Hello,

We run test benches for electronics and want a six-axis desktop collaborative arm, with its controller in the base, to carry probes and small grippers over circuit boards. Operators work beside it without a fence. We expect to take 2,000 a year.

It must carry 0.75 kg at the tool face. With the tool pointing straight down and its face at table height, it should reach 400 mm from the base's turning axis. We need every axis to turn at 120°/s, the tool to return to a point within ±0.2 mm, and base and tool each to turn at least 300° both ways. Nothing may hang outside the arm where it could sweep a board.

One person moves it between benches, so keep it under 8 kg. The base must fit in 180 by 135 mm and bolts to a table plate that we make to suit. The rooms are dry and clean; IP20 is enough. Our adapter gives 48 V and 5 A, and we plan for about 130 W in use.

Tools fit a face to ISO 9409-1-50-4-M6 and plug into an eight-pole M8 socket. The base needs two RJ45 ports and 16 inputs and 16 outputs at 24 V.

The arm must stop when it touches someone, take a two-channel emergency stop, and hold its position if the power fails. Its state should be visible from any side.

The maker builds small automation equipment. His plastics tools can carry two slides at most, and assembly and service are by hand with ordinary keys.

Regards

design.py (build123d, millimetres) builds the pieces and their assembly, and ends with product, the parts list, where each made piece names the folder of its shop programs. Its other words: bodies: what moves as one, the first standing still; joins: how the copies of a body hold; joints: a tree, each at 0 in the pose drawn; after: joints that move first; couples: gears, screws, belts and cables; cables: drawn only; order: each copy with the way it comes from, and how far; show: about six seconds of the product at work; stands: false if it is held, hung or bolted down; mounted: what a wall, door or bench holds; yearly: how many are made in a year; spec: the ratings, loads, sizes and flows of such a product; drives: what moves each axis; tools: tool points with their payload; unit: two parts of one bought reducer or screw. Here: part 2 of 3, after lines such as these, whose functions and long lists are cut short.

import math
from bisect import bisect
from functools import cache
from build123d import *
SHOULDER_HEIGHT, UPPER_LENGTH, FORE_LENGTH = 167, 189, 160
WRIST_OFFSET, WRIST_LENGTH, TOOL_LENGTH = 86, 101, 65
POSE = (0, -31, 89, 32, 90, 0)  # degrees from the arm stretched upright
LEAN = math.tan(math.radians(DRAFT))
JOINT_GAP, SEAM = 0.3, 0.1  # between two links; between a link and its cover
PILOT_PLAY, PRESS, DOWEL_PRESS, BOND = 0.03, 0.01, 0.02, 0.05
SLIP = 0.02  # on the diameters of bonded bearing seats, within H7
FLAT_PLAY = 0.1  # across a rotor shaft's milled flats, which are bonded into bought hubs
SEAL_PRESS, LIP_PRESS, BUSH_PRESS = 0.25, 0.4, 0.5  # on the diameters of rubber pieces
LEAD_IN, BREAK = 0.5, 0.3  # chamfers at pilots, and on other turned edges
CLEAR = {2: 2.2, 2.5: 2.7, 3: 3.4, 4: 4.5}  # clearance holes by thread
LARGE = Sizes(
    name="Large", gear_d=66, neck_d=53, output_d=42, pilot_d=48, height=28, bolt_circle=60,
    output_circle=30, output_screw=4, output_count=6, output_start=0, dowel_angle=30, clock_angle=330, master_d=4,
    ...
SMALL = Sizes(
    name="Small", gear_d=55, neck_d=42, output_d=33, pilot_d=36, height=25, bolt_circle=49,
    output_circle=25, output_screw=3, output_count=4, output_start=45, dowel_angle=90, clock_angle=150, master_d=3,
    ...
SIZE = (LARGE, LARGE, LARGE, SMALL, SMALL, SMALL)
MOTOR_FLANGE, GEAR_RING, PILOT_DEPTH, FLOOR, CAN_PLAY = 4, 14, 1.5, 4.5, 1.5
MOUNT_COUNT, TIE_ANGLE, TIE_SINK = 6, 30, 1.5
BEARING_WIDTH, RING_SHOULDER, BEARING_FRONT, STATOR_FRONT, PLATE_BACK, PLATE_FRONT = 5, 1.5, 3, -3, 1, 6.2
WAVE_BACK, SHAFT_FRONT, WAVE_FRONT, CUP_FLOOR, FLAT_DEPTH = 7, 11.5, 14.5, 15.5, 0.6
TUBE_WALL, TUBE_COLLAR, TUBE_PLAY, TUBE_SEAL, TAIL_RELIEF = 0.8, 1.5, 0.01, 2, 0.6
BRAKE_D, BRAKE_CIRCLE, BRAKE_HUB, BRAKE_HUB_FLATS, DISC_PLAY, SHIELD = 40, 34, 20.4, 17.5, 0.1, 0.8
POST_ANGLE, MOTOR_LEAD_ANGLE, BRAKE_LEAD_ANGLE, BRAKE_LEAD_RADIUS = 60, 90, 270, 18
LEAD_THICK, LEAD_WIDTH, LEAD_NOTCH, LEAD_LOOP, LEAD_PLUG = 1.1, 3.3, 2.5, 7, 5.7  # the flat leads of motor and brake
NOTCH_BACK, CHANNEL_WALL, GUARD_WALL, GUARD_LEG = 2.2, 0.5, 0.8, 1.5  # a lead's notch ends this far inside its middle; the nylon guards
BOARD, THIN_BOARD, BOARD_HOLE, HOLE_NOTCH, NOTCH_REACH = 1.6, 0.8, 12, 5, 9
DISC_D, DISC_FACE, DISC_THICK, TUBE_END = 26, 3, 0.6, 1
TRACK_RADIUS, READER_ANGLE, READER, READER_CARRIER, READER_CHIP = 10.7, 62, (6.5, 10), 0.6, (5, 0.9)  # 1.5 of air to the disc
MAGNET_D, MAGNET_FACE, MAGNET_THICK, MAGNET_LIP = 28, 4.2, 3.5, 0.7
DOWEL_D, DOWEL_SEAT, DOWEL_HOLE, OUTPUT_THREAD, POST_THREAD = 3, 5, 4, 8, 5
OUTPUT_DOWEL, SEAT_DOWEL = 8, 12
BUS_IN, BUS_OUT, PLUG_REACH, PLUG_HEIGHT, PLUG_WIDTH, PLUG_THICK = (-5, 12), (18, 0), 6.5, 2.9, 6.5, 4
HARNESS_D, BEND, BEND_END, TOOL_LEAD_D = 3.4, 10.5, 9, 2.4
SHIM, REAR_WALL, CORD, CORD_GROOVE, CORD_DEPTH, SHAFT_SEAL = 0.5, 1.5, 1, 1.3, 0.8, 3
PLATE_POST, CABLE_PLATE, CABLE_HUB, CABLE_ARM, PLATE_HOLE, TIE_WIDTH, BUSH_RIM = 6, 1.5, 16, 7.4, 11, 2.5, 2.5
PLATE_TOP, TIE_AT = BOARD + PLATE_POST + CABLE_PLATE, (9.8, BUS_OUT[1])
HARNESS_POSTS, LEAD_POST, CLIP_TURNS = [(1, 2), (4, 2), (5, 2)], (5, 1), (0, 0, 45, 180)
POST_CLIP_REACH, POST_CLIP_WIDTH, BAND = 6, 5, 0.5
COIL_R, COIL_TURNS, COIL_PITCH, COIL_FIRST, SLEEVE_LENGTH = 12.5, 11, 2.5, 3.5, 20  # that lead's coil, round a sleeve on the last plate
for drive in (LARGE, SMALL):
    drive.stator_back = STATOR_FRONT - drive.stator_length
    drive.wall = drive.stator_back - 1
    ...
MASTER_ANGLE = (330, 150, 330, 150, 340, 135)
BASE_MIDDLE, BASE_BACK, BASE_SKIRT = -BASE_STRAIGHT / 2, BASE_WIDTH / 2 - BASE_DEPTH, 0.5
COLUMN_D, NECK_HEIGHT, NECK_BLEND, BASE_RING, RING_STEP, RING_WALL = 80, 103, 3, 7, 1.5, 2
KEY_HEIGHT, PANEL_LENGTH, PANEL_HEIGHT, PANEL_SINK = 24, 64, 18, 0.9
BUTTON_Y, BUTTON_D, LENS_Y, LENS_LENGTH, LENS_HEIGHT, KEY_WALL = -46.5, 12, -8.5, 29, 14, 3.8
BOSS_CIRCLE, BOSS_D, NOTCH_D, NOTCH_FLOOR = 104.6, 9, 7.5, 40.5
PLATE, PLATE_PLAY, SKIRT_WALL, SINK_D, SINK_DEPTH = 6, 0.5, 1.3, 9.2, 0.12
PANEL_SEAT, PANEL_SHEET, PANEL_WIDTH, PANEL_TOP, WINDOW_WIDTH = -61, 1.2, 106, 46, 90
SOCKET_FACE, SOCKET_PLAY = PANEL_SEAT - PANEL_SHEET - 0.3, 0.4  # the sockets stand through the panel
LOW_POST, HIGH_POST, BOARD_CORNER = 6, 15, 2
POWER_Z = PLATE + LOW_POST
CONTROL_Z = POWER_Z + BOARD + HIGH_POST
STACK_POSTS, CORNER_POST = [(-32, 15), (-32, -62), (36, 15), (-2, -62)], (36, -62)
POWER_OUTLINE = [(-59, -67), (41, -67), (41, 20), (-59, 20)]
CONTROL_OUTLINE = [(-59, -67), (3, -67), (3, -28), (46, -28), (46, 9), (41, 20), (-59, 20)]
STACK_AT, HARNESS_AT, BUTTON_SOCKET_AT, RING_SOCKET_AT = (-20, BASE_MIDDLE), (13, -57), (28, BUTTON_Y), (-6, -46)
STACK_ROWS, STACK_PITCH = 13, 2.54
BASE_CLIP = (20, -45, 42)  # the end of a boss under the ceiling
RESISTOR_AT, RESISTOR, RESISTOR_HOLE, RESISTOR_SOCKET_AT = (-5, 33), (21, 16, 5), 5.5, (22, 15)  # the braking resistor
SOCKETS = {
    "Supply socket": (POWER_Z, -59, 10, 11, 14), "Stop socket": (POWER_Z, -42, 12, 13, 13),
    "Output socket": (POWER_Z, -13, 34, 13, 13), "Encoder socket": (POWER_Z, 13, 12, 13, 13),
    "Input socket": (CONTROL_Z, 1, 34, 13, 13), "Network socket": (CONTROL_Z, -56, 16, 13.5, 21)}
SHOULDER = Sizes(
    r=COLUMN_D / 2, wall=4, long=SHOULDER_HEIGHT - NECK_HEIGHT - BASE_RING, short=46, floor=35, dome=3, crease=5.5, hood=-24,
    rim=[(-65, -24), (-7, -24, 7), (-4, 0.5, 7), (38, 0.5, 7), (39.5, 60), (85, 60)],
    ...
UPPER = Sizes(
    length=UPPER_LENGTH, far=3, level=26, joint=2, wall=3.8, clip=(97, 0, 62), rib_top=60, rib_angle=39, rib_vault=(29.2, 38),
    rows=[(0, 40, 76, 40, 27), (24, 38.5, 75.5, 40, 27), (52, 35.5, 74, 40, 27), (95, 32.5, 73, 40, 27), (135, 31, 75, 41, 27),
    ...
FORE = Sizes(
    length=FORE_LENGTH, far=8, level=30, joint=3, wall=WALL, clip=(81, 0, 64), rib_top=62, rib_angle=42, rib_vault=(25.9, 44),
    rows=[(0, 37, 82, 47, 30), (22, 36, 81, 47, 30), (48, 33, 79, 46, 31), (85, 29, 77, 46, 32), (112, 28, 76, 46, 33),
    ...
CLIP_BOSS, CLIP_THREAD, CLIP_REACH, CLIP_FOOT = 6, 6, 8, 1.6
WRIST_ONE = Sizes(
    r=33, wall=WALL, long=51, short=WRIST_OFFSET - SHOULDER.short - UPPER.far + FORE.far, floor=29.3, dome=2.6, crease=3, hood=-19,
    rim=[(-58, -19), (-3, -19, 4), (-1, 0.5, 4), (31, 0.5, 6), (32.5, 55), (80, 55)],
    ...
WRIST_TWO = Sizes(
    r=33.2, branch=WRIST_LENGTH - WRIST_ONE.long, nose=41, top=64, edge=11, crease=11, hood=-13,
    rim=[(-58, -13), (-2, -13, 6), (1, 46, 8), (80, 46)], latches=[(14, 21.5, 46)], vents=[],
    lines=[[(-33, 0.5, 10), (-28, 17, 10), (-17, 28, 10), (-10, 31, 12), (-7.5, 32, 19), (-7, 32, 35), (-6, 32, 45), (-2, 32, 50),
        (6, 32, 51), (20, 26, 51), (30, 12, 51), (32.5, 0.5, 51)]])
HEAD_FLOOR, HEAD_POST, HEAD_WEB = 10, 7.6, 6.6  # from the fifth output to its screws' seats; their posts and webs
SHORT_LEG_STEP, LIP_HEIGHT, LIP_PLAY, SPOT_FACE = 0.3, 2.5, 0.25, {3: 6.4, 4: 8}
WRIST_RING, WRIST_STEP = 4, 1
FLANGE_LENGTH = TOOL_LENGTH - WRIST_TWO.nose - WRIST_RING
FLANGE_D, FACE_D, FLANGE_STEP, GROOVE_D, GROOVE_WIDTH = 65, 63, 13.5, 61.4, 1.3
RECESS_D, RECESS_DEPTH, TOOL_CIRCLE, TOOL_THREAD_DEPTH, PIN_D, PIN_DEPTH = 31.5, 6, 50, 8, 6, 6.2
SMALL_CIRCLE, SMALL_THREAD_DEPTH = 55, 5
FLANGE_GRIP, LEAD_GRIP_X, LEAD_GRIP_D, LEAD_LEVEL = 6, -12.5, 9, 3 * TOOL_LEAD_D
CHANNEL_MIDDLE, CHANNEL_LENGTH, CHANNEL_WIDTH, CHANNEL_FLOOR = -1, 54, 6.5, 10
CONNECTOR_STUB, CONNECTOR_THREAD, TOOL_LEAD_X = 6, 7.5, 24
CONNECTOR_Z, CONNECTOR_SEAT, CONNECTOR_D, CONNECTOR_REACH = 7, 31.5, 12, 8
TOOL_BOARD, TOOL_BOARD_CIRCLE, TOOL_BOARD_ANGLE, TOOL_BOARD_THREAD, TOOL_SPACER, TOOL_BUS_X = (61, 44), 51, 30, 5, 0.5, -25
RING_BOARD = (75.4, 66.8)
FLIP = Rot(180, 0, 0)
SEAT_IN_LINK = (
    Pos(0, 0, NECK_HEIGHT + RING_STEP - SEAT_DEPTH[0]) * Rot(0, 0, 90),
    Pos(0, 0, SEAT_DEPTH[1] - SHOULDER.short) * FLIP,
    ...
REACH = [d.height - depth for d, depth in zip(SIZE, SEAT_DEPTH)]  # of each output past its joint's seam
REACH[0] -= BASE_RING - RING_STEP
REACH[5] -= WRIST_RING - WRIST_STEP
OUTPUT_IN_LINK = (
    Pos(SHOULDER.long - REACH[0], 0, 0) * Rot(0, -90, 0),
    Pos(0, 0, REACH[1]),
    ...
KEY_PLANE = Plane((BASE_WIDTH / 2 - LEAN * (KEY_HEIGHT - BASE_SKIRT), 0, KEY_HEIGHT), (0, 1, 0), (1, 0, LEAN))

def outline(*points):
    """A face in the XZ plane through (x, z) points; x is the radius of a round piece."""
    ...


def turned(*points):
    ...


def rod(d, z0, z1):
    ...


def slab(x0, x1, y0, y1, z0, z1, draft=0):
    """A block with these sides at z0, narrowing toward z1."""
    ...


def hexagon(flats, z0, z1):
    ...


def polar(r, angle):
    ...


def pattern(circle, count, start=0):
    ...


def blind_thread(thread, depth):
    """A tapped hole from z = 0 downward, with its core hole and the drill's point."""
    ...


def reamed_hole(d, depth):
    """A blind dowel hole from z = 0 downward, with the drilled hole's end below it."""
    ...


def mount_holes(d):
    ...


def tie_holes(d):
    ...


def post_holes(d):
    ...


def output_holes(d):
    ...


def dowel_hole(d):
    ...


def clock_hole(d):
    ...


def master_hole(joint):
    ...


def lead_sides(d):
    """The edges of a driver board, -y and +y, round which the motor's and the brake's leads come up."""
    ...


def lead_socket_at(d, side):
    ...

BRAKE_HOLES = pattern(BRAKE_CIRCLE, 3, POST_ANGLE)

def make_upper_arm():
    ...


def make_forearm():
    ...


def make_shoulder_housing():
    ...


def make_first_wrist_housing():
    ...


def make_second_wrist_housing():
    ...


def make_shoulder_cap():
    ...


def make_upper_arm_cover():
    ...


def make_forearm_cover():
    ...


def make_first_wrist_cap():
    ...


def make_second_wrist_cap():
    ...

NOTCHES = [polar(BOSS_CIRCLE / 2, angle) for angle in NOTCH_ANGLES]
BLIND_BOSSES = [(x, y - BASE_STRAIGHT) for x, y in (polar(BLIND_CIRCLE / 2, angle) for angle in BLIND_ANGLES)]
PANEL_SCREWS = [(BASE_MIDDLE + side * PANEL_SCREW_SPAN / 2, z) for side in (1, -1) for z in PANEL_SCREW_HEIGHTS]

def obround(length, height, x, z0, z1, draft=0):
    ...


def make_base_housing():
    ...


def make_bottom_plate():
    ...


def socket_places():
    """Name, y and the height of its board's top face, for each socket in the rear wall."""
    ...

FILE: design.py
def panel_face():
    """x along the base, y up."""
    with BuildSketch() as face:
        with Locations((BASE_MIDDLE, (PANEL_TOP + 1) / 2)):
            RectangleRounded(PANEL_WIDTH, PANEL_TOP - 1, 1.5)
        for name, y, z in socket_places():
            width, height = SOCKETS[name][2:4]
            with Locations((y, z + height / 2)):
                RectangleRounded(width + 2 * SOCKET_PLAY, height + 2 * SOCKET_PLAY, 0.6, mode=Mode.SUBTRACT)
        with Locations(*PANEL_SCREWS):
            Circle(CLEAR[3] / 2, mode=Mode.SUBTRACT)
    return face.face()


def make_socket_panel():
    with BuildPart() as part:
        extrude(panel_face(), PANEL_SHEET)
    return part.part


def make_indicator_lens():
    """z = 0 on the floor of the sunk oblong."""
    with BuildPart() as part:
        with BuildSketch():
            SlotOverall(LENS_LENGTH, LENS_HEIGHT)
        extrude(amount=1.6, taper=3)
        fillet(part.edges().group_by(Axis.Z)[-1], 0.8)
        with BuildSketch():
            SlotOverall(LENS_LENGTH - 3.2, LENS_HEIGHT - 3.2)
        extrude(amount=PANEL_SINK - KEY_WALL, taper=2)
        add(obround(LENS_LENGTH - 6, LENS_HEIGHT - 6, 0, 0, PANEL_SINK - KEY_WALL - 1, 2), mode=Mode.SUBTRACT)
    return part.part


def base_ring_section():
    r, top, inner = COLUMN_D / 2, BASE_RING - JOINT_GAP, LARGE.gear_d / 2 + 0.8
    return [(r - RING_WALL + BOND, 0), (r, 0), (r - LEAN * top, top), (inner, top), (inner, top - 1.6), (r - RING_WALL - 0.1, top - 1.6),
            (r - RING_WALL + BOND, RING_STEP)]


def wrist_ring_section():
    r = WRIST_TWO.r
    return [(r - RING_WALL + BOND, 0), (r + 0.1, 0), (r, WRIST_RING), (r - RING_WALL, WRIST_RING)]


def make_base_light_ring():
    with BuildPart() as part:
        revolve(outline(*base_ring_section()), Axis.Z)
    return part.part


def make_wrist_light_ring():
    with BuildPart() as part:
        revolve(outline(*wrist_ring_section()), Axis.Z)
    return part.part


# ======== Tool flange; z = 0 at its seam, +z toward the tool, +x toward the connector
def flange_section():
    d, r, face, top = SMALL, FLANGE_D / 2, FACE_D / 2, FLANGE_LENGTH
    pilot, recess, groove = (d.output_d + PILOT_PLAY) / 2, RECESS_D / 2, GROOVE_D / 2
    return [(0, REACH[5]), (pilot, REACH[5]), (pilot, JOINT_GAP + LEAD_IN), (pilot + LEAD_IN, JOINT_GAP), (r - BREAK, JOINT_GAP),
            (r, JOINT_GAP + BREAK), (r, FLANGE_STEP), (groove, FLANGE_STEP),
            (groove, FLANGE_STEP + GROOVE_WIDTH), (face, FLANGE_STEP + GROOVE_WIDTH), (face, top - LEAD_IN), (face - LEAD_IN, top),
            (recess + LEAD_IN, top), (recess, top - LEAD_IN),
            (recess, top - RECESS_DEPTH), (0, top - RECESS_DEPTH)]


def tool_board_holes():
    return pattern(TOOL_BOARD_CIRCLE, 3, TOOL_BOARD_ANGLE)


def make_tool_flange():
    with BuildPart() as part:
        revolve(outline(*flange_section()), Axis.Z)
        with BuildSketch(Plane.XY.offset(CHANNEL_FLOOR)):  # way for the harness and the connector's leads
            with Locations((CHANNEL_MIDDLE, 0)):
                SlotOverall(CHANNEL_LENGTH, CHANNEL_WIDTH)
            with Locations((LEAD_GRIP_X, 0)):
                Circle(LEAD_GRIP_D / 2)
        extrude(amount=-CHANNEL_FLOOR, mode=Mode.SUBTRACT)
        with Locations((0, 0, FLANGE_LENGTH)):
            with Locations(*pattern(TOOL_CIRCLE, 4, 45)):
                add(blind_thread(6, TOOL_THREAD_DEPTH), mode=Mode.SUBTRACT)
            with Locations(*pattern(SMALL_CIRCLE, 8, 22.5)):
                add(blind_thread(3, SMALL_THREAD_DEPTH), mode=Mode.SUBTRACT)
            with Locations((TOOL_CIRCLE / 2, 0)):
                add(reamed_hole(PIN_D, PIN_DEPTH), mode=Mode.SUBTRACT)
        with Locations(*output_holes(SMALL)):
            add([rod(CLEAR[3], 0, FLANGE_LENGTH), rod(SPOT_FACE[3], REACH[5] + FLANGE_GRIP, FLANGE_LENGTH - RECESS_DEPTH + 0.1)],
                mode=Mode.SUBTRACT)
        with Locations(Pos(*dowel_hole(SMALL), REACH[5]) * FLIP):
            add(reamed_hole(DOWEL_D, DOWEL_HOLE), mode=Mode.SUBTRACT)
        with Locations(master_hole(5)):  # it opens into the floor of a tool thread
            add(rod(SMALL.master_d, 0, FLANGE_LENGTH - TOOL_THREAD_DEPTH), mode=Mode.SUBTRACT)
        with Locations(*(Pos(x, y, JOINT_GAP) * FLIP for x, y in tool_board_holes())):
            add(blind_thread(2, TOOL_BOARD_THREAD), mode=Mode.SUBTRACT)
        with Locations(Pos(CONNECTOR_SEAT, 0, CONNECTOR_Z) * Rot(0, 90, 0)):
            add([rod(CONNECTOR_D + 0.1, 0, 2), blind_thread(8, CONNECTOR_THREAD)], mode=Mode.SUBTRACT)
    return part.part


# ======== Made pieces of the joint drives
def motor_housing_section(d):
    flange, can, stator, bearing = d.gear_d / 2, d.can_d / 2, (d.stator_d + BOND) / 2, (d.bearing_d + SLIP) / 2
    plate, seat, groove = stator + 0.5, d.wall - BEARING_WIDTH - SHIM, MOTOR_FLANGE - CORD_DEPTH
    shoulder = d.bearing_d / 2 - RING_SHOULDER
    return [(shoulder, d.back), (can - LEAD_IN, d.back), (can, d.back + LEAD_IN), (can, 0), (flange - BREAK, 0),
            (flange, BREAK), (flange, MOTOR_FLANGE), (plate + CORD_GROOVE, MOTOR_FLANGE),
            (plate + CORD_GROOVE, groove), (plate + 0.2, groove), (plate, groove - 0.2), (plate, PLATE_BACK), (stator, PLATE_BACK),
            (stator, d.stator_back), (stator - 1.2, d.stator_back), (stator - 1.2, d.wall), (bearing + BREAK, d.wall),
            (bearing, d.wall - BREAK), (bearing, seat), (shoulder, seat)]


def motor_housing_holes(d):
    """Diameter, whether it is a thread, places, and the heights between which it runs."""
    rear = (d.back, d.stator_back)
    return [(CLEAR[3], False, mount_holes(d), 0, MOTOR_FLANGE), (3, True, tie_holes(d), 0, MOTOR_FLANGE),
            (2.5, True, post_holes(d) + BRAKE_HOLES * bool(d.brake_length), *rear),
            (d.lead_hole, False, [polar(d.lead_radius - 1, MOTOR_LEAD_ANGLE)], *rear)]


def motor_housing(d):
    with BuildPart() as part:
        revolve(outline(*motor_housing_section(d)), Axis.Z)
        for size, _, places, z0, z1 in motor_housing_holes(d):
            with Locations(*places):
                add(rod(size, z0, z1), mode=Mode.SUBTRACT)
        with Locations(clock_hole(d)):
            add(rod(DOWEL_D - DOWEL_PRESS, 0, MOTOR_FLANGE), mode=Mode.SUBTRACT)
    return part.part


def bearing_plate_section(d):
    rim, pilot, bearing = (d.stator_d + BOND + 1 - PILOT_PLAY) / 2, (d.pilot_d - PILOT_PLAY) / 2, (d.bearing_d + SLIP) / 2
    seal, back = d.bearing_d / 2 - RING_SHOULDER, BEARING_FRONT - BEARING_WIDTH
    return [(bearing + BREAK, back), (bearing + 2.5, back), (bearing + 2.5, PLATE_BACK), (rim - BREAK, PLATE_BACK),
            (rim, PLATE_BACK + BREAK), (rim, MOTOR_FLANGE), (pilot, MOTOR_FLANGE),
            (pilot, PLATE_FRONT - BREAK), (pilot - BREAK, PLATE_FRONT), (seal + BREAK, PLATE_FRONT), (seal, PLATE_FRONT - BREAK),
            (seal, BEARING_FRONT), (bearing, BEARING_FRONT), (bearing, back + BREAK)]


def bearing_plate(d):
    with BuildPart() as part:
        revolve(outline(*bearing_plate_section(d)), Axis.Z)
    return part.part


def rotor_shaft_section(d):
    bore, r, front, collar = d.shaft_bore / 2, (d.shaft_d + PRESS) / 2, BEARING_FRONT - BEARING_WIDTH, STATOR_FRONT - 3
    seat = d.shaft_d / 2 + 1
    return [(bore + TAIL_RELIEF, d.tail), (r - BREAK, d.tail), (r, d.tail + BREAK), (r, d.wall), (seat, d.wall), (seat, collar), (seat + 1.5, collar),
            (seat + 1.5, collar + 2), (seat, collar + 2), (seat, front),
            (r, front), (r, SHAFT_FRONT - BREAK), (r - BREAK, SHAFT_FRONT), (bore, SHAFT_FRONT), (bore, d.tail + TAIL_RELIEF)]


def shaft_flats(d):
    """From and to: for the wave generator, and for the brake's hub where there is one."""
    return [(WAVE_BACK, SHAFT_FRONT)] + [(d.back - 0.5, d.tail)] * bool(d.brake_length)


def flats(d, z0, z1, play=0):
    y = d.shaft_d / 2 - FLAT_DEPTH + play
    return [slab(-6, 6, y, y + 2, z0, z1), slab(-6, 6, -y - 2, -y, z0, z1)]


def rotor_shaft(d):
    with BuildPart() as part:
        revolve(outline(*rotor_shaft_section(d)), Axis.Z)
        for z0, z1 in shaft_flats(d):
            add(flats(d, z0, z1, -FLAT_PLAY / 2), mode=Mode.SUBTRACT)
    return part.part


def cable_tube_section(d):
    r, collar, top = (d.tube_d - TUBE_PLAY) / 2, d.tube_d / 2 + 2, d.height - 0.05
    bore, end = d.tube_d / 2 - TUBE_WALL, d.board + TUBE_END
    return [(bore, end + 0.2), (bore + 0.2, end), (r - BREAK, end), (r, end + BREAK), (r, d.height - TUBE_COLLAR),
            (collar, d.height - TUBE_COLLAR), (collar, top), (bore + LEAD_IN, top), (bore, top - LEAD_IN)]


def cable_tube(d):
    with BuildPart() as part:
        revolve(outline(*cable_tube_section(d)), Axis.Z)
    return part.part


def edge_notch(width, start, angle):
    """Open toward the rim, with a round end at the radius start."""
    with BuildSketch() as notch:
        with Locations(Rot(0, 0, angle) * Pos(start + 10, 0)):
            SlotOverall(20, width)
    return notch.sketch


def encoder_shield(d):
    """The lead that passes it is laid into a notch."""
    screws, lead = (BRAKE_HOLES, BRAKE_LEAD_ANGLE) if d.brake_length else (post_holes(d), MOTOR_LEAD_ANGLE)
    notch = edge_notch(LEAD_NOTCH, BRAKE_LEAD_RADIUS - LEAD_THICK if d.brake_length else d.lead_radius - NOTCH_BACK, lead)
    with BuildPart() as part:
        with BuildSketch() as face:
            Circle(d.shield_d / 2)
            add(notch, mode=Mode.SUBTRACT)
            fillet(face.vertices().sort_by_distance((*polar(d.shield_d / 2, lead), 0))[:2], 0.8)
            Circle(d.shaft_d / 2 + 2, mode=Mode.SUBTRACT)
            with Locations(*screws):
                Circle(CLEAR[2.5] / 2, mode=Mode.SUBTRACT)
        extrude(amount=SHIELD)
    return part.part


def cable_plate_face(d):
    """Three arms to the posts, which leave the incoming plug free, and a tongue to which the outgoing harness is tied."""
    with BuildSketch() as face:
        Circle(CABLE_HUB / 2)
        for post_at in post_holes(d):
            SlotArc(Edge.make_line((0, 0), post_at), CABLE_ARM)
        SlotArc(Edge.make_line((0, 0), (TIE_AT[0] + TIE_WIDTH / 2, 0)), HARNESS_D)
        corners = [v for v in face.vertices() if sum(face.face().is_inside(Vector(v) + p) for p in pattern(0.2, 12, 7)) > 7]
        fillet(corners, 0.7)
        Circle(PLATE_HOLE / 2, mode=Mode.SUBTRACT)
        with Locations(*post_holes(d)):
            Circle(CLEAR[2.5] / 2, mode=Mode.SUBTRACT)
    return face.face()


def cable_plate(d):
    with BuildPart() as part:
        extrude(cable_plate_face(d), CABLE_PLATE, dir=(0, 0, 1))
    return part.part


def make_large_motor_housing():
    return motor_housing(LARGE)


def make_small_motor_housing():
    return motor_housing(SMALL)


def make_large_bearing_plate():
    return bearing_plate(LARGE)


def make_small_bearing_plate():
    return bearing_plate(SMALL)


def make_large_rotor_shaft():
    return rotor_shaft(LARGE)


def make_small_rotor_shaft():
    return rotor_shaft(SMALL)


def make_large_cable_tube():
    return cable_tube(LARGE)


def make_small_cable_tube():
    return cable_tube(SMALL)


def make_large_encoder_shield():
    return encoder_shield(LARGE)


def make_small_encoder_shield():
    return encoder_shield(SMALL)


def make_large_cable_plate():
    return cable_plate(LARGE)


def make_small_cable_plate():
    return cable_plate(SMALL)


# ======== Circuit boards
def round_board(outer, inner, thickness, holes=(), size=0):
    with BuildPart() as part:
        with BuildSketch():
            Circle(outer / 2)
            Circle(inner / 2, mode=Mode.SUBTRACT)
            if holes:
                with Locations(*holes):
                    Circle(size / 2, mode=Mode.SUBTRACT)
        extrude(amount=thickness)
    return part.part


def base_board(corners, holes):
    with BuildPart() as part:
        with BuildSketch() as plan:
            Polygon(*corners, align=None)
            fillet(plan.vertices(), BOARD_CORNER)
            with Locations(*holes):
                Circle(1.6, mode=Mode.SUBTRACT)
        extrude(amount=BOARD)
    return part.part


def guard_place(d):
    """The middle of a driver board's flat; x points outward."""
    return Rot(0, 0, d.guard_angle) * Pos(d.guard_radius, 0)


def driver_board(d):
    """Notches in the rim take the motor's and the brake's leads; one in the bore and a flat on the rim keep the harness off the edge."""
    notches = [edge_notch(LEAD_NOTCH, d.lead_radius - NOTCH_BACK, 90 * side) for side in lead_sides(d)]
    with BuildPart() as part:
        add(round_board(d.board_d, BOARD_HOLE, BOARD, post_holes(d), CLEAR[2.5]))
        with BuildSketch():
            add(notches)
            with Locations((NOTCH_REACH / 2, 0)):
                SlotOverall(NOTCH_REACH, HOLE_NOTCH)
            with Locations(guard_place(d)):
                Rectangle(5, d.board_d, align=(Align.MIN, Align.CENTER))
        extrude(amount=BOARD, mode=Mode.SUBTRACT)
    return part.part


def make_large_driver_board():
    return driver_board(LARGE)


def make_small_driver_board():
    return driver_board(SMALL)


def make_ring_board():
    return round_board(*RING_BOARD, THIN_BOARD)


def make_tool_board():
    """A notch in its bore lets the mastering pin by."""
    with BuildPart() as part:
        add(round_board(*TOOL_BOARD, THIN_BOARD, [(x, -y) for x, y in tool_board_holes()], CLEAR[2]))
        with BuildSketch():
            with Locations(Rot(0, 0, -MASTER_ANGLE[5]) * Pos(SMALL.bolt_circle / 2 - 2, 0)):
                SlotCenterToCenter(4, CLEAR[3])
        extrude(amount=THIN_BOARD, mode=Mode.SUBTRACT)
    return part.part


def make_power_board():
    return base_board(POWER_OUTLINE, [*STACK_POSTS, CORNER_POST])


def make_controller_board():
    return base_board(CONTROL_OUTLINE, STACK_POSTS)


# ======== Bought parts
def ring(outer, inner, z0, z1):
    with BuildPart() as part:
        with BuildSketch(Plane.XY.offset(min(z0, z1))):
            Circle(outer / 2)
            Circle(inner / 2, mode=Mode.SUBTRACT)
        extrude(amount=abs(z1 - z0))
    return part.part


def race(d, play):
    """The crossed roller track between a reducer's body and its output."""
    r, z = d.output_d / 2 + play, GEAR_RING + 4.5
    return [(r, z - 2.5 - play), (r + 2.5 + play, z), (r, z + 2.5 + play)]


def gear_body(d):
    r, top = d.output_d / 2 + 0.05, d.height - 3
    with BuildPart() as part:
        revolve(outline((d.pilot_d / 2, MOTOR_FLANGE), (d.gear_d / 2, MOTOR_FLANGE), (d.gear_d / 2, GEAR_RING), (d.neck_d / 2, GEAR_RING),
                        (d.neck_d / 2, top), (r, top),
                        *race(d, 0.05)[::-1], (r, PLATE_FRONT + 0.2), (d.pilot_d / 2, PLATE_FRONT + 0.2)), Axis.Z)
        with Locations(*mount_holes(d), *tie_holes(d)):
            add(rod(CLEAR[3], MOTOR_FLANGE, GEAR_RING), mode=Mode.SUBTRACT)
        with Locations(*tie_holes(d)):
            add(rod(5.7, GEAR_RING - TIE_SINK, GEAR_RING), mode=Mode.SUBTRACT)
        with Locations(clock_hole(d)):
            add(rod(DOWEL_D, MOTOR_FLANGE, GEAR_RING), mode=Mode.SUBTRACT)
    return part.part


def flexspline(d):
    """The thin cup with the output flange and the inner race of the output bearing."""
    r, tube, top = d.output_d / 2, (d.tube_d - TUBE_PLAY + BOND) / 2, d.height
    with BuildPart() as part:
        revolve(outline((r - 0.4, WAVE_BACK - 0.5), (r, WAVE_BACK - 0.5), *race(d, 0), (r, top - 0.3), (r - 0.3, top), (tube + 2.1, top),
                        (tube + 2.1, top - TUBE_COLLAR), (tube, top - TUBE_COLLAR),
                        (tube, CUP_FLOOR), (r - 0.4, CUP_FLOOR)), Axis.Z)
        with Locations(*output_holes(d)):
            add(rod(d.output_screw, top, top - OUTPUT_THREAD), mode=Mode.SUBTRACT)
        with Locations(dowel_hole(d)):
            add(rod(DOWEL_D - DOWEL_PRESS, top, top - DOWEL_SEAT), mode=Mode.SUBTRACT)
    return part.part


def flatted_bore(d, z0, z1):
    return rod(d.shaft_d + PRESS + 0.02, z0, z1).cut(*flats(d, z0, z1, 0.01))


def wave_generator(d):
    """Ahead of the shaft's end its bore takes the seal that runs on the cable tube."""
    r = d.output_d / 2 - 0.45
    with BuildPart() as part:
        with BuildSketch(Plane.XY.offset(WAVE_BACK)):
            Ellipse(r, r - 0.4)
        extrude(amount=WAVE_FRONT - WAVE_BACK)
        add([flatted_bore(d, WAVE_BACK, SHAFT_FRONT), rod(d.tube_d + 2 * TUBE_SEAL, SHAFT_FRONT, WAVE_FRONT)], mode=Mode.SUBTRACT)
    return part.part


def stator(d):
    """The lamination stack with the winding heads at both ends."""
    r, bore, front, back = d.stator_d / 2, d.stator_bore / 2, STATOR_FRONT, d.stator_back
    with BuildPart() as part:
        revolve(outline((bore + 1, back), (r, back), (r, front - 3), (r - 1.5, front - 3), (r - 1.5, front - 1), (r - 2.5, front),
                        (bore + 2, front), (bore + 1, front - 1), (bore + 1, front - 3),
                        (bore, front - 3), (bore, back + 3), (bore + 1, back + 3)), Axis.Z)
    return part.part


def rotor(d):
    return ring(d.stator_bore - 1, d.shaft_d + 2 + BOND, STATOR_FRONT - 3, d.stator_back + 3)


def brake_magnet(d):
    r, bore, front, back = BRAKE_D / 2, BRAKE_HUB / 2 + 0.4, d.back, d.back - d.brake_length
    with BuildPart() as part:
        revolve(outline((bore, back), (r, back), (r, front), (bore + 1, front), (bore + 1, front - 1.4), (15, front - 1.4),
            (15, front - 3.1), (bore, front - 3.1)), Axis.Z)
        with Locations(*BRAKE_HOLES):
            add(rod(CLEAR[2.5], front, back), mode=Mode.SUBTRACT)
    return part.part


def brake_square(z0, z1, play=0):
    half = (BRAKE_HUB_FLATS + play) / 2
    return rod(BRAKE_HUB + play, z0, z1) & slab(-half, half, -half, half, z0, z1)


def brake_hub(d):
    with BuildPart() as part:
        add(brake_square(d.back - 0.5, d.back - 6))
        add(flatted_bore(d, d.back, d.back - 6), mode=Mode.SUBTRACT)
    return part.part


def brake_disc(d):
    """It floats along the hub's square, so that the springs press both its faces."""
    with BuildPart() as part:
        add(rod(29, d.back - 1.5, d.back - 3))
        add(brake_square(d.back, d.back - 6, DISC_PLAY), mode=Mode.SUBTRACT)
    return part.part

def motor_encoder_ring(d):
    """A two-pole magnet on a thin aluminium hub, whose bore takes the shaft's tail and the cable tube's bearing."""
    r, bore, face = MAGNET_D / 2, (d.shaft_d + PRESS + 0.02) / 2, d.board + MAGNET_FACE
    hub, lip, top = d.shaft_d / 2 + 1.5, d.shaft_d / 2 - TAIL_RELIEF, d.tail + d.magnet_grip
    with BuildPart() as part:
        revolve(outline((lip, face), (r, face), (r, face + MAGNET_THICK), (hub, face + MAGNET_THICK), (hub, top), (bore + BREAK, top),
            (bore, top - BREAK), (bore, face + MAGNET_LIP), (lip, face + MAGNET_LIP)), Axis.Z)
    return part.part


def output_encoder_disc(d):
    """A reflective code disc; the lip of its hub stops on the cable tube's end."""
    bore, mouth, hub = (d.tube_d - TUBE_PLAY + BOND) / 2, d.tube_d / 2 - TUBE_WALL, d.tube_d / 2 + 1.1
    face, end, top = d.board + DISC_FACE, d.board + TUBE_END, d.tail - d.tube_bearing - 0.4
    with BuildPart() as part:
        revolve(outline((mouth, end), (mouth + LEAD_IN, end - 0.6), (hub, end - 0.6), (hub, face), (DISC_D / 2, face),
            (DISC_D / 2, face + DISC_THICK), (bore + 0.6, face + DISC_THICK), (bore + 0.6, top), (bore, top), (bore, end)), Axis.Z)
    return part.part


def output_reader():
    """The code disc's read head on its carrier, which is soldered on by its edges; z toward the disc."""
    (width, length), (side, height) = READER, READER_CHIP
    with BuildPart() as part:
        with BuildSketch():
            Rectangle(width, length)
        extrude(amount=READER_CARRIER)
        with BuildSketch(Plane.XY.offset(READER_CARRIER)):
            Rectangle(side, side)
        extrude(amount=height)
    return part.part


def bearing_ring(bore, outer, width, inner):
    """The inner or the outer ring of a ball bearing."""
    play, ball = 0.05 * (not inner), (outer - bore) / 9
    r, z, seat = bore / 2 + 1.4 * ball + play, width / 2, (bore if inner else outer) / 2
    return turned((seat, width), (seat, 0), (r, 0), (r, z - ball - play), (r + ball + play, z), (r, z + ball + play), (r, width))


def rotor_bearing(d, inner):
    return bearing_ring(d.shaft_d, d.bearing_d, BEARING_WIDTH, inner)


def tube_bearing(d, inner):
    """Between the cable tube's free end and the rotor."""
    return bearing_ring(d.tube_d, d.shaft_d, d.tube_bearing, inner)


def bearing_shim(d):
    """Behind the rear outer ring. It is picked to leave the rotor 0 to 0.02 of end float between the two bearings' shoulders."""
    return ring(d.bearing_d - 0.2, d.bearing_d - 2 * RING_SHOULDER, d.wall - BEARING_WIDTH, d.wall - BEARING_WIDTH - SHIM)


def lip_seal(shaft, outer, front):
    """Its lip faces the reducer's grease."""
    rim, r, back = (outer + SEAL_PRESS) / 2, shaft / 2, front - SHAFT_SEAL
    case = (outer - shaft) / 6
    return turned((r + 0.4 * case, back), (rim, back), (rim, front), (rim - case, front), (rim - case, back + 1), (r + 1.2 * case, back + 1),
        (r + 0.7 * case, front - 0.3), (r - LIP_PRESS * case / 2, front - 0.7))


def shaft_seal(d):
    return lip_seal(d.shaft_d, d.bearing_d - 2 * RING_SHOULDER, PLATE_FRONT)


def tube_seal(d):
    return lip_seal(d.tube_d, d.tube_d + 2 * TUBE_SEAL, WAVE_FRONT)


def gear_seal(d):
    return Solid.make_torus((d.stator_d + 1 + CORD) / 2, CORD / 2)


def cable_bush(d):
    """Two barbed ribs hold it in its hole, and its bore continues the cable tube's; z = 0 under its rim."""
    r, bore = d.cable_hole / 2, d.tube_d / 2 - TUBE_WALL
    ribs = [p for z in (-4, -2.2) for p in ((r - 0.3, z), (r + BUSH_PRESS / 2, z + 1.2), (r - 0.3, z + 1.4))]
    return turned((bore, -FLOOR), (r - 0.6, -FLOOR), *ribs, (r - 0.3, 0), (r + BUSH_RIM / 2, 0), (r + BUSH_RIM / 2, 1.2), (bore + 0.8, 1.2), (bore, 0.4))


def cable_pad():
    """Under the cable plate, as the tie squeezes it onto the harness; z = 0 under the driver board."""
    return slab(-1.5, 1.5, -HARNESS_D / 2, HARNESS_D / 2, BOARD + PLUG_HEIGHT + HARNESS_D / 2, BOARD + PLATE_POST)


def cable_tie():
    """Round the harness, its pad and the cable plate's tongue; z = 0 under the driver board."""
    low, high = BOARD + PLUG_HEIGHT - HARNESS_D / 2, BOARD + PLATE_POST + CABLE_PLATE
    with BuildPart() as part:
        with BuildSketch(Plane.YZ):
            with Locations((0, (low + high) / 2)):
                RectangleRounded(HARNESS_D + 1.2, high - low + 1.2, 0.7)
                Rectangle(HARNESS_D, high - low, mode=Mode.SUBTRACT)
            with Locations((-HARNESS_D / 2 - 1.5, high - 3)):
                Rectangle(2, 3)
        extrude(amount=TIE_WIDTH / 2, both=True)
    return part.part


def edge_guard(d):
    """A rounded U section that grips the driver board's flat, where the twisting harness passes; x = 0 on that edge."""
    with BuildPart() as part:
        with BuildSketch(Plane.XZ):
            with Locations(((GUARD_WALL - GUARD_LEG) / 2, BOARD / 2)):
                RectangleRounded(GUARD_LEG + GUARD_WALL, BOARD + 2 * GUARD_WALL, 0.7)
            with Locations((-GUARD_LEG, BOARD / 2)):
                Rectangle(2 * GUARD_LEG, BOARD, mode=Mode.SUBTRACT)
        extrude(amount=d.guard_length / 2, both=True)
    return part.part


def lead_channel():
    """It bridges a small drive's shield and driver board, in their notches, and walls the motor lead off from the encoder's magnet."""
    d, width = SMALL, LEAD_NOTCH - BOND
    back = d.lead_radius - NOTCH_BACK + BOND / 2
    outside, inside = edge_notch(width, back, MOTOR_LEAD_ANGLE), edge_notch(width - 2 * CHANNEL_WALL, back + CHANNEL_WALL, MOTOR_LEAD_ANGLE)
    with BuildPart() as part:
        with BuildSketch(Plane.XY.offset(d.back)):
            add(outside)
            add(inside, mode=Mode.SUBTRACT)
            Rectangle(d.board_d, 2 * d.lead_radius + LEAD_WIDTH + 1, mode=Mode.INTERSECT)
        extrude(amount=d.board - BOARD - d.back)
    return part.part


def post_clip(lead):
    """P clip of coated steel band, as it closes on a lead that runs along y."""
    half = POST_CLIP_WIDTH / 2
    with BuildPart() as part:
        add(slab(-half, POST_CLIP_REACH, -half, half, 0, 2 * BAND))
        with Locations(Pos(POST_CLIP_REACH, 0, lead / 2 + BAND) * Rot(90, 0, 0)):
            add(rod(lead + 2 * BAND, -half, half))
            add(rod(lead, -half, half), mode=Mode.SUBTRACT)
        add(rod(CLEAR[2.5], 0, 2 * BAND), mode=Mode.SUBTRACT)
    return part.part


def coil_sleeve():
    """A sleeved grommet: the tool board's lead rises inside it and is coiled round it; z = 0 on top of the cable plate."""
    r, bore = PLATE_HOLE / 2, SMALL.tube_d / 2 - TUBE_WALL
    groove, under = r + SEAL_PRESS / 2, -CABLE_PLATE
    with BuildPart() as part:
        revolve(outline((bore, under - 1), (r - 0.3, under - 1), (r + 0.7, under), (groove, under), (groove, 0), (r + 1, 0), (r + 1, 1.5),
            (r, 3), (bore + 1, SLEEVE_LENGTH), (bore + 0.5, SLEEVE_LENGTH), (bore, SLEEVE_LENGTH - 1)), Axis.Z)
    return part.part


def post(thread, length, stud, flats_across):
    """A hexagon spacer from z = 0 up, tapped at the top, with its stud below."""
    with BuildPart() as part:
        add([hexagon(flats_across, 0, length), rod(thread, 0, -stud)])
        add(rod(thread, length, length - POST_THREAD), mode=Mode.SUBTRACT)
    return part.part


def cap_screw(thread, length):
    """ISO 4762."""
    head, key = {2: (3.8, 1.5), 2.5: (4.5, 2), 3: (5.5, 2.5), 4: (7, 3)}[thread]
    r, tip = thread / 2, 0.12 * thread
    with BuildPart() as part:
        revolve(outline((0, -length), (r - tip, -length), (r, tip - length), (r, 0), (head / 2, 0), (head / 2, 0.9 * thread),
            (0.45 * head, thread), (0, thread)), Axis.Z)
        add(hexagon(key, 0.45 * thread, thread), mode=Mode.SUBTRACT)
    return part.part


def countersunk_screw():
    """ISO 10642 M4x12."""
    with BuildPart() as part:
        revolve(outline((0, -12), (1.6, -12), (2, -11.6), (2, -2.48), (4.48, 0), (0, 0)), Axis.Z)
        add(hexagon(2.5, -1.76, 0), mode=Mode.SUBTRACT)
    return part.part


def button_screw():
    """ISO 7380 M3x6."""
    with BuildPart() as part:
        revolve(outline((0, -6), (1.15, -6), (1.5, -5.64), (1.5, 0), (2.85, 0), (2.85, 0.25), (2.4, 1), (1.3, 1.65), (0, 1.65)), Axis.Z)
        add(hexagon(2, 0.66, 1.65), mode=Mode.SUBTRACT)
    return part.part


def dowel(length):
    """ISO 2338."""
    with BuildPart() as part:
        Cylinder(DOWEL_D / 2, length, align=(Align.CENTER, Align.CENTER, Align.MIN))
        chamfer(part.edges().filter_by(GeomType.CIRCLE), 0.3)
    return part.part


def bus_connector():
    """Side-entry socket with its keyed plug toward -x. The plug is 7.6 across its corners, and passes every tube and bush."""
    half, low, high = PLUG_WIDTH / 2, PLUG_HEIGHT - PLUG_THICK / 2, PLUG_HEIGHT + PLUG_THICK / 2
    with BuildPart() as part:
        add([slab(-2.5, 2, -half - 1, half + 1, 0, high + 0.8), slab(-PLUG_REACH, -2.5, -half, half, low, high),
            slab(0.5 - PLUG_REACH, -2.5, -0.8, 0.8, high, high + 0.5)])
    return part.part


def lead_connector(poles, pitch):
    """Upright socket with its keyed plug; its poles lie along y."""
    half = pitch * (poles - 1) / 2
    with BuildPart() as part:
        add([slab(-1.8, 1.8, -half - 1.6, half + 1.6, 0, 4), slab(-1.1, 1.1, -half - 1, half + 1, 4, LEAD_PLUG),
            slab(1.1, 1.5, -0.7, 0.7, 4, LEAD_PLUG)])
    return part.part


def rear_socket(name):
    """Its mouth lies at x = 0 and faces -x."""
    width, height, depth = SOCKETS[name][2:]
    with BuildPart() as part:
        add(slab(0, depth, -width / 2, width / 2, 0, height))
        if name == "Supply socket":
            with Locations(Pos(0, 0, height / 2) * Rot(0, 90, 0)):
                add(ring(6.3, 2.5, 0, 9), mode=Mode.SUBTRACT)
        else:
            wall = 2.1 if name == "Network socket" else 1
            add(slab(0, 0.65 * depth, wall - width / 2, width / 2 - wall, wall, height - wall), mode=Mode.SUBTRACT)
    return part.part


def stack_connector(socket):
    """The header stands on the lower board, the socket hangs from the upper one."""
    half = STACK_ROWS * STACK_PITCH / 2
    with BuildPart() as part:
        add(slab(-2.5, 2.5, -half, half, *((HIGH_POST - 8.5, HIGH_POST) if socket else (0, HIGH_POST - 8.5))))
        add(slab(-1.6, 1.6, 0.9 - half, half - 0.9, HIGH_POST - 8.5, HIGH_POST - 3), mode=Mode.SUBTRACT if socket else Mode.ADD)
    return part.part


def braking_resistor():
    """TO-247; the origin lies under its screw, and its leads leave toward +x."""
    length, width, height = RESISTOR
    with BuildPart() as part:
        add(slab(-RESISTOR_HOLE, length - RESISTOR_HOLE, -width / 2, width / 2, 0, height))
        add(rod(CLEAR[3], 0, height), mode=Mode.SUBTRACT)
    return part.part


def lead_grip():
    """A slit rubber plug; its bore in the flange squeezes it onto the tool board's lead, and the last drive's output shuts it in."""
    with BuildPart() as part:
        add(rod(LEAD_GRIP_D + BUSH_PRESS, REACH[5] + 0.2, CHANNEL_FLOOR))
        with Locations(Pos(0, 0, LEAD_LEVEL) * Rot(0, 90, 0)):
            add(rod(TOOL_LEAD_D, -LEAD_GRIP_D, LEAD_GRIP_D), mode=Mode.SUBTRACT)
    return part.part


def power_button():
    with BuildPart() as part:
        revolve(outline((0, -14), (5, -14), (5, -9), (BUTTON_D / 2, -9), (BUTTON_D / 2, 0), (7, 0), (7, 0.8), (6.2, 1.6), (4.8, 1.6),
            (4.8, 1), (4.4, 1), (4.4, 1.8), (2.5, 2.2), (0, 2.3)), Axis.Z)
    return part.part


def button_nut():
    with BuildPart() as part:
        add(hexagon(14, 0, 2))
        add(rod(BUTTON_D, 0, 2), mode=Mode.SUBTRACT)
    return part.part


def tool_connector():
    """M8 socket, eight poles, to IEC 61076-2-104; z = 0 on its seat."""
    r = CONNECTOR_D / 2
    with BuildPart() as part:
        revolve(outline((0, -CONNECTOR_STUB), (4, -CONNECTOR_STUB), (4, 0), (r, 0), (r, 1.2), (4, 1.2), (4, CONNECTOR_REACH - 0.5),
            (3.5, CONNECTOR_REACH), (2.8, CONNECTOR_REACH), (2.8, 4.5), (0, 4.5)), Axis.Z)
        add(hexagon(10, 1.2, 3.7))
        with Locations((0, 0), *pattern(3.4, 7)):
            add(rod(0.6, 4.5, CONNECTOR_REACH - 1))
    return part.part


def harness_clip():
    """Nylon P clip, as it closes on the harness, which runs along x."""
    with BuildPart() as part:
        add(slab(-3.5, 3.5, -3.5, CLIP_REACH - 1.8, 0, CLIP_FOOT))
        with Locations(Pos(0, CLIP_REACH, CLIP_FOOT) * Rot(0, 90, 0)):
            add(ring(HARNESS_D + 2, HARNESS_D, -3.5, 3.5))
        add(rod(CLEAR[3], 0, CLIP_FOOT), mode=Mode.SUBTRACT)
    return part.part


def link_frames():
    shoulder = Rot(0, 0, POSE[0])
    upper = shoulder * Pos(0, -SHOULDER.short, SHOULDER_HEIGHT) * Rot(0, POSE[1], 0)
    fore = upper * Pos(0, -UPPER.far, UPPER_LENGTH) * Rot(0, POSE[2], 0)
    first = fore * Pos(0, FORE.far - WRIST_ONE.short, FORE_LENGTH) * Rot(0, POSE[3], 0)
    second = first * Pos(0, 0, WRIST_LENGTH) * Rot(0, 0, POSE[4])
    flange = second * Pos(0, FLANGE_LENGTH - TOOL_LENGTH, 0) * Rot(0, POSE[5], 0)
    inward, outward = (Plane((0, 0, 0), (0, 0, 1), (0, way, 0)).location for way in (1, -1))
    down = Plane((0, 0, 0), (0, 0, -1), (0, 1, 0)).location
    return [Location(), shoulder * Pos(0, 0, SHOULDER_HEIGHT) * down, upper * outward, fore * inward, first * outward, second * down,
            flange * outward]


LINK = link_frames()
SEAT = [link * seat for link, seat in zip(LINK, SEAT_IN_LINK)]
OUTPUT = [link * output for link, output in zip(LINK[1:], OUTPUT_IN_LINK)]
DRIVEN = [output * Pos(0, 0, -d.height) for output, d in zip(OUTPUT, SIZE)]
DRIVER = [seat * Pos(0, 0, d.board) * FLIP for seat, d in zip(SEAT, SIZE)]
LARGE_SEATS, SMALL_SEATS = SEAT[:3], SEAT[3:]
KEYS = KEY_PLANE.location * Pos(0, 0, -PANEL_SINK)
REAR = Plane((PANEL_SEAT - PANEL_SHEET, 0, 0), (0, 1, 0), (1, 0, 0)).location
TOOL_BOARD_PLACE = LINK[6] * Pos(0, 0, JOINT_GAP - TOOL_SPACER) * FLIP
CONNECTOR = LINK[6] * Pos(CONNECTOR_SEAT, 0, CONNECTOR_Z) * Rot(0, 90, 0)
CLIPS = [*(LINK[arm.joint] * Pos(*arm.clip) for arm in (UPPER, FORE)), Pos(*BASE_CLIP) * Rot(0, 0, -90) * FLIP]
CLIP_POSTS = [*HARNESS_POSTS, LEAD_POST]
PLAIN_POSTS = [(joint, k) for joint in range(6) for k in range(3) if (joint, k) not in CLIP_POSTS]
READER_PLACE = Rot(0, 0, READER_ANGLE) * Pos(TRACK_RADIUS, 0) * FLIP


def each(frames, places, z, turn=Location()):
    return [frame * Pos(x, y, z) * turn for frame in frames for x, y in places]


def bearing_places(seats, d):
    return [seat * Pos(0, 0, z - BEARING_WIDTH) for seat in seats for z in (BEARING_FRONT, d.wall)]


def on_posts(z):
    return each(DRIVER[:3], post_holes(LARGE), z) + each(DRIVER[3:], post_holes(SMALL), z)


def post_tops(posts):
    """On the cable plate, over each of these posts; x points outward."""
    return [DRIVER[joint] * Rot(0, 0, POST_ANGLE + 120 * k) * Pos(SIZE[joint].post_circle / 2, 0, PLATE_TOP) for joint, k in posts]


POST_CLIPS = [top * Rot(0, 0, turn) for top, turn in zip(post_tops(CLIP_POSTS), CLIP_TURNS)]


def tail_places(frames, d):
    return each(frames, [(0, 0)], d.tail - d.tube_bearing)


if __name__ == "__main__":
    def copies(piece, places):
        return [place * piece for place in places]

    base, floor = [LINK[0]], POWER_Z + BOARD
    mount_screw, tie_screw, bus = cap_screw(3, 20), cap_screw(3, 12), bus_connector()
    assembly = Compound(children=[
        LINK[0] * make_base_housing(),  # Base housing-1
        LINK[0] * make_bottom_plate(),  # Bottom plate-1
        REAR * make_socket_panel(),  # Socket panel-1
        KEYS * Pos(LENS_Y, 0, 0) * make_indicator_lens(),  # Indicator lens-1
        KEYS * Pos(BUTTON_Y, 0, 0) * power_button(),  # Power button-1
        KEYS * Pos(BUTTON_Y, 0, PANEL_SINK - KEY_WALL - 2) * button_nut(),  # Button nut-1
        Pos(0, 0, NECK_HEIGHT) * make_base_light_ring(),  # Base light ring-1
        Pos(0, 0, NECK_HEIGHT + RING_STEP) * make_ring_board(),  # Ring board-1
        Pos(0, 0, POWER_Z) * make_power_board(),  # Power board-1
        Pos(0, 0, CONTROL_Z) * make_controller_board(),  # Controller board-1
        *copies(post(3, LOW_POST, 5, 5), each(base, [*STACK_POSTS, CORNER_POST], PLATE)),  # Low post
        *copies(post(3, HIGH_POST, 6, 5), each(base, STACK_POSTS, floor)),  # High post
        *copies(cap_screw(3, 6), each(base, STACK_POSTS, CONTROL_Z + BOARD) + each(base, [CORNER_POST], floor)),  # Base board screw
        *copies(cap_screw(4, 40), each(base, NOTCHES, NOTCH_FLOOR)),  # Notch screw
        *copies(countersunk_screw(), each(base, BLIND_BOSSES, SINK_DEPTH, FLIP)),  # Plate screw
        *copies(button_screw(), each([REAR], PANEL_SCREWS, 0, FLIP)),  # Panel screw
        Pos(SOCKET_FACE, SOCKETS["Supply socket"][1], floor) * rear_socket("Supply socket"),  # Supply socket-1
        Pos(SOCKET_FACE, SOCKETS["Stop socket"][1], floor) * rear_socket("Stop socket"),  # Stop socket-1
        Pos(SOCKET_FACE, SOCKETS["Output socket"][1], floor) * rear_socket("Output socket"),  # Output socket-1
        Pos(SOCKET_FACE, SOCKETS["Encoder socket"][1], floor) * rear_socket("Encoder socket"),  # Encoder socket-1
        Pos(SOCKET_FACE, SOCKETS["Input socket"][1], CONTROL_Z + BOARD) * rear_socket("Input socket"),  # Input socket-1
        *copies(rear_socket("Network socket"), [Pos(SOCKET_FACE, y, z) for name, y, z in socket_places() if name == "Network socket"]),  # Network socket
        Pos(*STACK_AT, floor) * stack_connector(False),  # Stacking header-1
        Pos(*STACK_AT, floor) * stack_connector(True),  # Stacking socket-1
        Pos(*HARNESS_AT, floor) * Rot(0, 0, -90) * bus,  # Harness connector-1
        Pos(*BUTTON_SOCKET_AT, floor) * lead_connector(2, 1.25),  # Button connector-1
        Pos(*RESISTOR_SOCKET_AT, floor) * lead_connector(2, 1.25),  # Resistor connector-1
        Pos(*RESISTOR_AT, PLATE) * braking_resistor(),  # Braking resistor-1
        Pos(*RESISTOR_AT, PLATE + RESISTOR[2]) * cap_screw(3, 10),  # Resistor screw-1
        Pos(*RING_SOCKET_AT, CONTROL_Z + BOARD) * lead_connector(3, 1.25),  # Ring connector-1
        LINK[1] * make_shoulder_housing(),  # Shoulder housing-1
        LINK[1] * make_shoulder_cap(),  # Shoulder cap-1
        LINK[2] * make_upper_arm(),  # Upper arm-1
        LINK[2] * make_upper_arm_cover(),  # Upper arm cover-1
        LINK[3] * make_forearm(),  # Forearm-1
        LINK[3] * make_forearm_cover(),  # Forearm cover-1
        *copies(harness_clip(), CLIPS),  # Harness clip
        *copies(cap_screw(3, 6), each(CLIPS, [(0, 0)], CLIP_FOOT)),  # Clip screw
        LINK[4] * make_first_wrist_housing(),  # First wrist housing-1
        LINK[4] * make_first_wrist_cap(),  # First wrist cap-1
        LINK[5] * make_second_wrist_housing(),  # Second wrist housing-1
        LINK[5] * make_second_wrist_cap(),  # Second wrist cap-1
        LINK[5] * Pos(0, 0, -WRIST_TWO.nose) * FLIP * make_wrist_light_ring(),  # Wrist light ring-1
        LINK[6] * make_tool_flange(),  # Tool flange-1
        CONNECTOR * tool_connector(),  # Tool connector-1
        TOOL_BOARD_PLACE * make_tool_board(),  # Tool board-1
        LINK[6] * Pos(LEAD_GRIP_X, 0, 0) * lead_grip(),  # Lead grip-1
        *copies(ring(5, 2.2, 0, TOOL_SPACER), each([LINK[6]], tool_board_holes(), JOINT_GAP - TOOL_SPACER)),  # Tool board spacer
        *copies(cap_screw(2, 5), each([LINK[6]], tool_board_holes(), JOINT_GAP - TOOL_SPACER - THIN_BOARD, FLIP)),  # Tool board screw
        *copies(make_large_motor_housing(), LARGE_SEATS),  # Large motor housing
        *copies(make_large_bearing_plate(), LARGE_SEATS),  # Large bearing plate
        *copies(make_large_rotor_shaft(), LARGE_SEATS),  # Large rotor shaft
        *copies(make_large_cable_tube(), DRIVEN[:3]),  # Large cable tube
        *copies(make_large_encoder_shield(), each(LARGE_SEATS, [(0, 0)], LARGE.shield)),  # Large encoder shield
        *copies(make_large_driver_board(), DRIVER[:3]),  # Large driver board
        *copies(gear_body(LARGE), LARGE_SEATS),  # Large gear body
        *copies(flexspline(LARGE), DRIVEN[:3]),  # Large flexspline
        *copies(wave_generator(LARGE), LARGE_SEATS),  # Large wave generator
        *copies(stator(LARGE), LARGE_SEATS),  # Large stator
        *copies(rotor(LARGE), LARGE_SEATS),  # Large rotor
        *copies(rotor_bearing(LARGE, True), bearing_places(LARGE_SEATS, LARGE)),  # Large bearing inner ring
        *copies(rotor_bearing(LARGE, False), bearing_places(LARGE_SEATS, LARGE)),  # Large bearing outer ring
        *copies(motor_encoder_ring(LARGE), LARGE_SEATS),  # Large motor encoder ring
        *copies(output_encoder_disc(LARGE), DRIVEN[:3]),  # Large output encoder disc
        *copies(tube_bearing(LARGE, True), tail_places(DRIVEN[:3], LARGE)),  # Large tube bearing inner ring
        *copies(tube_bearing(LARGE, False), tail_places(LARGE_SEATS, LARGE)),  # Large tube bearing outer ring
        *copies(tube_seal(LARGE), LARGE_SEATS),  # Large tube seal
        *copies(post(2.5, LARGE.post_length, 5, 4.5), each(LARGE_SEATS, post_holes(LARGE), LARGE.post, FLIP)),  # Large board post
        *copies(lead_connector(3, LARGE.motor_pitch), each(DRIVER[:3], [lead_socket_at(LARGE, -1)], BOARD)),  # Large motor connector
        *copies(brake_magnet(LARGE), LARGE_SEATS),  # Brake magnet
        *copies(brake_hub(LARGE), LARGE_SEATS),  # Brake hub
        *copies(brake_disc(LARGE), LARGE_SEATS),  # Brake disc
        *copies(cap_screw(2.5, 16), each(LARGE_SEATS, BRAKE_HOLES, LARGE.shield, FLIP)),  # Brake screw
        *copies(lead_connector(2, 1.25), each(DRIVER[:3], [lead_socket_at(LARGE, 1)], BOARD)),  # Brake connector
        *copies(make_small_motor_housing(), SMALL_SEATS),  # Small motor housing
        *copies(make_small_bearing_plate(), SMALL_SEATS),  # Small bearing plate
        *copies(make_small_rotor_shaft(), SMALL_SEATS),  # Small rotor shaft
        *copies(make_small_cable_tube(), DRIVEN[3:]),  # Small cable tube
        *copies(make_small_encoder_shield(), each(SMALL_SEATS, [(0, 0)], SMALL.shield)),  # Small encoder shield
        *copies(make_small_driver_board(), DRIVER[3:]),  # Small driver board
        *copies(gear_body(SMALL), SMALL_SEATS),  # Small gear body
        *copies(flexspline(SMALL), DRIVEN[3:]),  # Small flexspline
        *copies(wave_generator(SMALL), SMALL_SEATS),  # Small wave generator
        *copies(stator(SMALL), SMALL_SEATS),  # Small stator
        *copies(rotor(SMALL), SMALL_SEATS),  # Small rotor
        *copies(rotor_bearing(SMALL, True), bearing_places(SMALL_SEATS, SMALL)),  # Small bearing inner ring
        *copies(rotor_bearing(SMALL, False), bearing_places(SMALL_SEATS, SMALL)),  # Small bearing outer ring
        *copies(motor_encoder_ring(SMALL), SMALL_SEATS),  # Small motor encoder ring
        *copies(output_encoder_disc(SMALL), DRIVEN[3:]),  # Small output encoder disc
        *copies(tube_bearing(SMALL, True), tail_places(DRIVEN[3:], SMALL)),  # Small tube bearing inner ring
        *copies(tube_bearing(SMALL, False), tail_places(SMALL_SEATS, SMALL)),  # Small tube bearing outer ring
        *copies(tube_seal(SMALL), SMALL_SEATS),  # Small tube seal
        *copies(post(2.5, SMALL.post_length, 5, 4.5), each(SMALL_SEATS, post_holes(SMALL), SMALL.post, FLIP)),  # Small board post
        *copies(lead_connector(3, SMALL.motor_pitch), each(DRIVER[3:], [lead_socket_at(SMALL, -1)], BOARD)),  # Small motor connector
        *copies(bus, each(DRIVER, [BUS_IN, BUS_OUT], BOARD)),  # Bus connector
        *copies(post(2.5, PLATE_POST, 5, 4.5), on_posts(BOARD)),  # Cable plate post
        *copies(make_large_cable_plate(), each(DRIVER[:3], [(0, 0)], BOARD + PLATE_POST)),  # Large cable plate
        *copies(make_small_cable_plate(), each(DRIVER[3:], [(0, 0)], BOARD + PLATE_POST)),  # Small cable plate
        *copies(cap_screw(2.5, 5), post_tops(PLAIN_POSTS)),  # Cable plate screw
        *copies(post_clip(HARNESS_D), POST_CLIPS[:-1]),  # Post clip
        POST_CLIPS[-1] * post_clip(TOOL_LEAD_D),  # Lead clip-1
        *copies(cap_screw(2.5, 6), each(POST_CLIPS, [(0, 0)], 2 * BAND)),  # Post clip screw
        DRIVER[5] * Pos(0, 0, PLATE_TOP) * coil_sleeve(),  # Coil sleeve-1
        *copies(cable_pad(), each(DRIVER[:5], [TIE_AT], 0)),  # Cable pad
        *copies(cable_tie(), each(DRIVER[:5], [TIE_AT], 0)),  # Cable tie
        *copies(edge_guard(LARGE), [frame * guard_place(LARGE) for frame in DRIVER[:3]]),  # Large edge guard
        *copies(edge_guard(SMALL), [frame * guard_place(SMALL) for frame in DRIVER[3:]]),  # Small edge guard
        *copies(lead_channel(), SMALL_SEATS),  # Lead channel
        *copies(output_reader(), [frame * READER_PLACE for frame in DRIVER]),  # Output encoder head
        *copies(bearing_shim(LARGE), LARGE_SEATS),  # Large bearing shim
        *copies(bearing_shim(SMALL), SMALL_SEATS),  # Small bearing shim
        *copies(shaft_seal(LARGE), LARGE_SEATS),  # Large shaft seal
        *copies(shaft_seal(SMALL), SMALL_SEATS),  # Small shaft seal
        *copies(gear_seal(LARGE), each(LARGE_SEATS, [(0, 0)], MOTOR_FLANGE - CORD_DEPTH / 2)),  # Large gear seal
        *copies(gear_seal(SMALL), each(SMALL_SEATS, [(0, 0)], MOTOR_FLANGE - CORD_DEPTH / 2)),  # Small gear seal
        *copies(cable_bush(LARGE), each(OUTPUT[:3], [(0, 0)], FLOOR)),  # Large cable bush
        *copies(cable_bush(SMALL), each(OUTPUT[3:4], [(0, 0)], FLOOR) + each(OUTPUT[4:5], [(0, 0)], HEAD_FLOOR)),  # Small cable bush
        *copies(tie_screw, each(LARGE_SEATS, tie_holes(LARGE), GEAR_RING - TIE_SINK) + each(SMALL_SEATS, tie_holes(SMALL), GEAR_RING - TIE_SINK)),  # Tie screw
        *copies(mount_screw, each(LARGE_SEATS, mount_holes(LARGE), GEAR_RING) + each(SEAT[3:5], mount_holes(SMALL), GEAR_RING)),  # Drive screw
        *copies(cap_screw(3, 18), each(SEAT[5:], mount_holes(SMALL), GEAR_RING)),  # Last drive screw
        *copies(dowel(OUTPUT_DOWEL), each(OUTPUT[:3], [dowel_hole(LARGE)], -DOWEL_SEAT) + each(OUTPUT[3:], [dowel_hole(SMALL)], -DOWEL_SEAT)),  # Output dowel
        *copies(dowel(SEAT_DOWEL), [seat * Pos(*clock_hole(d), (MOTOR_FLANGE - SEAT_DOWEL) / 2) for seat, d in zip(SEAT, SIZE)]),  # Seat dowel
        *copies(cap_screw(4, 10), each(OUTPUT[:3], output_holes(LARGE), FLOOR)),  # Large output screw
        *copies(cap_screw(3, 10), each(OUTPUT[3:4], output_holes(SMALL), FLOOR)),  # First wrist screw
        *copies(cap_screw(3, 16), each(OUTPUT[4:5], output_holes(SMALL), HEAD_FLOOR)),  # Second wrist screw
        *copies(cap_screw(3, 12), each(OUTPUT[5:], output_holes(SMALL), FLANGE_GRIP)),  # Flange screw
    ])


# ======== The product
LINKS = ["base", "shoulder link", "upper arm link", "forearm link", "first wrist link", "second wrist link", "flange link"]
JOINTS = ["base turn", "shoulder", "elbow", "wrist pitch", "wrist yaw", "tool roll"]
HOUSINGS = ["Base housing-1", "Shoulder housing-1", "Upper arm-1", "Forearm-1", "First wrist housing-1", "Second wrist housing-1",
    "Tool flange-1"]
COVERS = {1: "Shoulder cap-1", 2: "Upper arm cover-1", 3: "Forearm cover-1", 4: "First wrist cap-1", 5: "Second wrist cap-1"}


def point(frame, *p):
    return [round(v, 4) for v in (frame * Pos(*p)).position]


def way(frame, *p):
    return [round(v, 6) for v in ((frame * Pos(*p)).position - frame.position).normalized()]


def named(name, count, first=0):
    return [f"{name}-{first + k + 1}" for k in range(count)]


def sized(joint, name, count=1):
    """The copies in one drive of a piece that comes in two sizes."""
    return named(f"{SIZE[joint].name} {name}", count, joint % 3 * count)


def common(joint, name, count=1):
    """The copies in one drive of a piece that both sizes share."""
    return named(name, count, joint * count)


def braked(joint, name, count=1):
    return common(joint, name, count) if SIZE[joint].brake_length else []
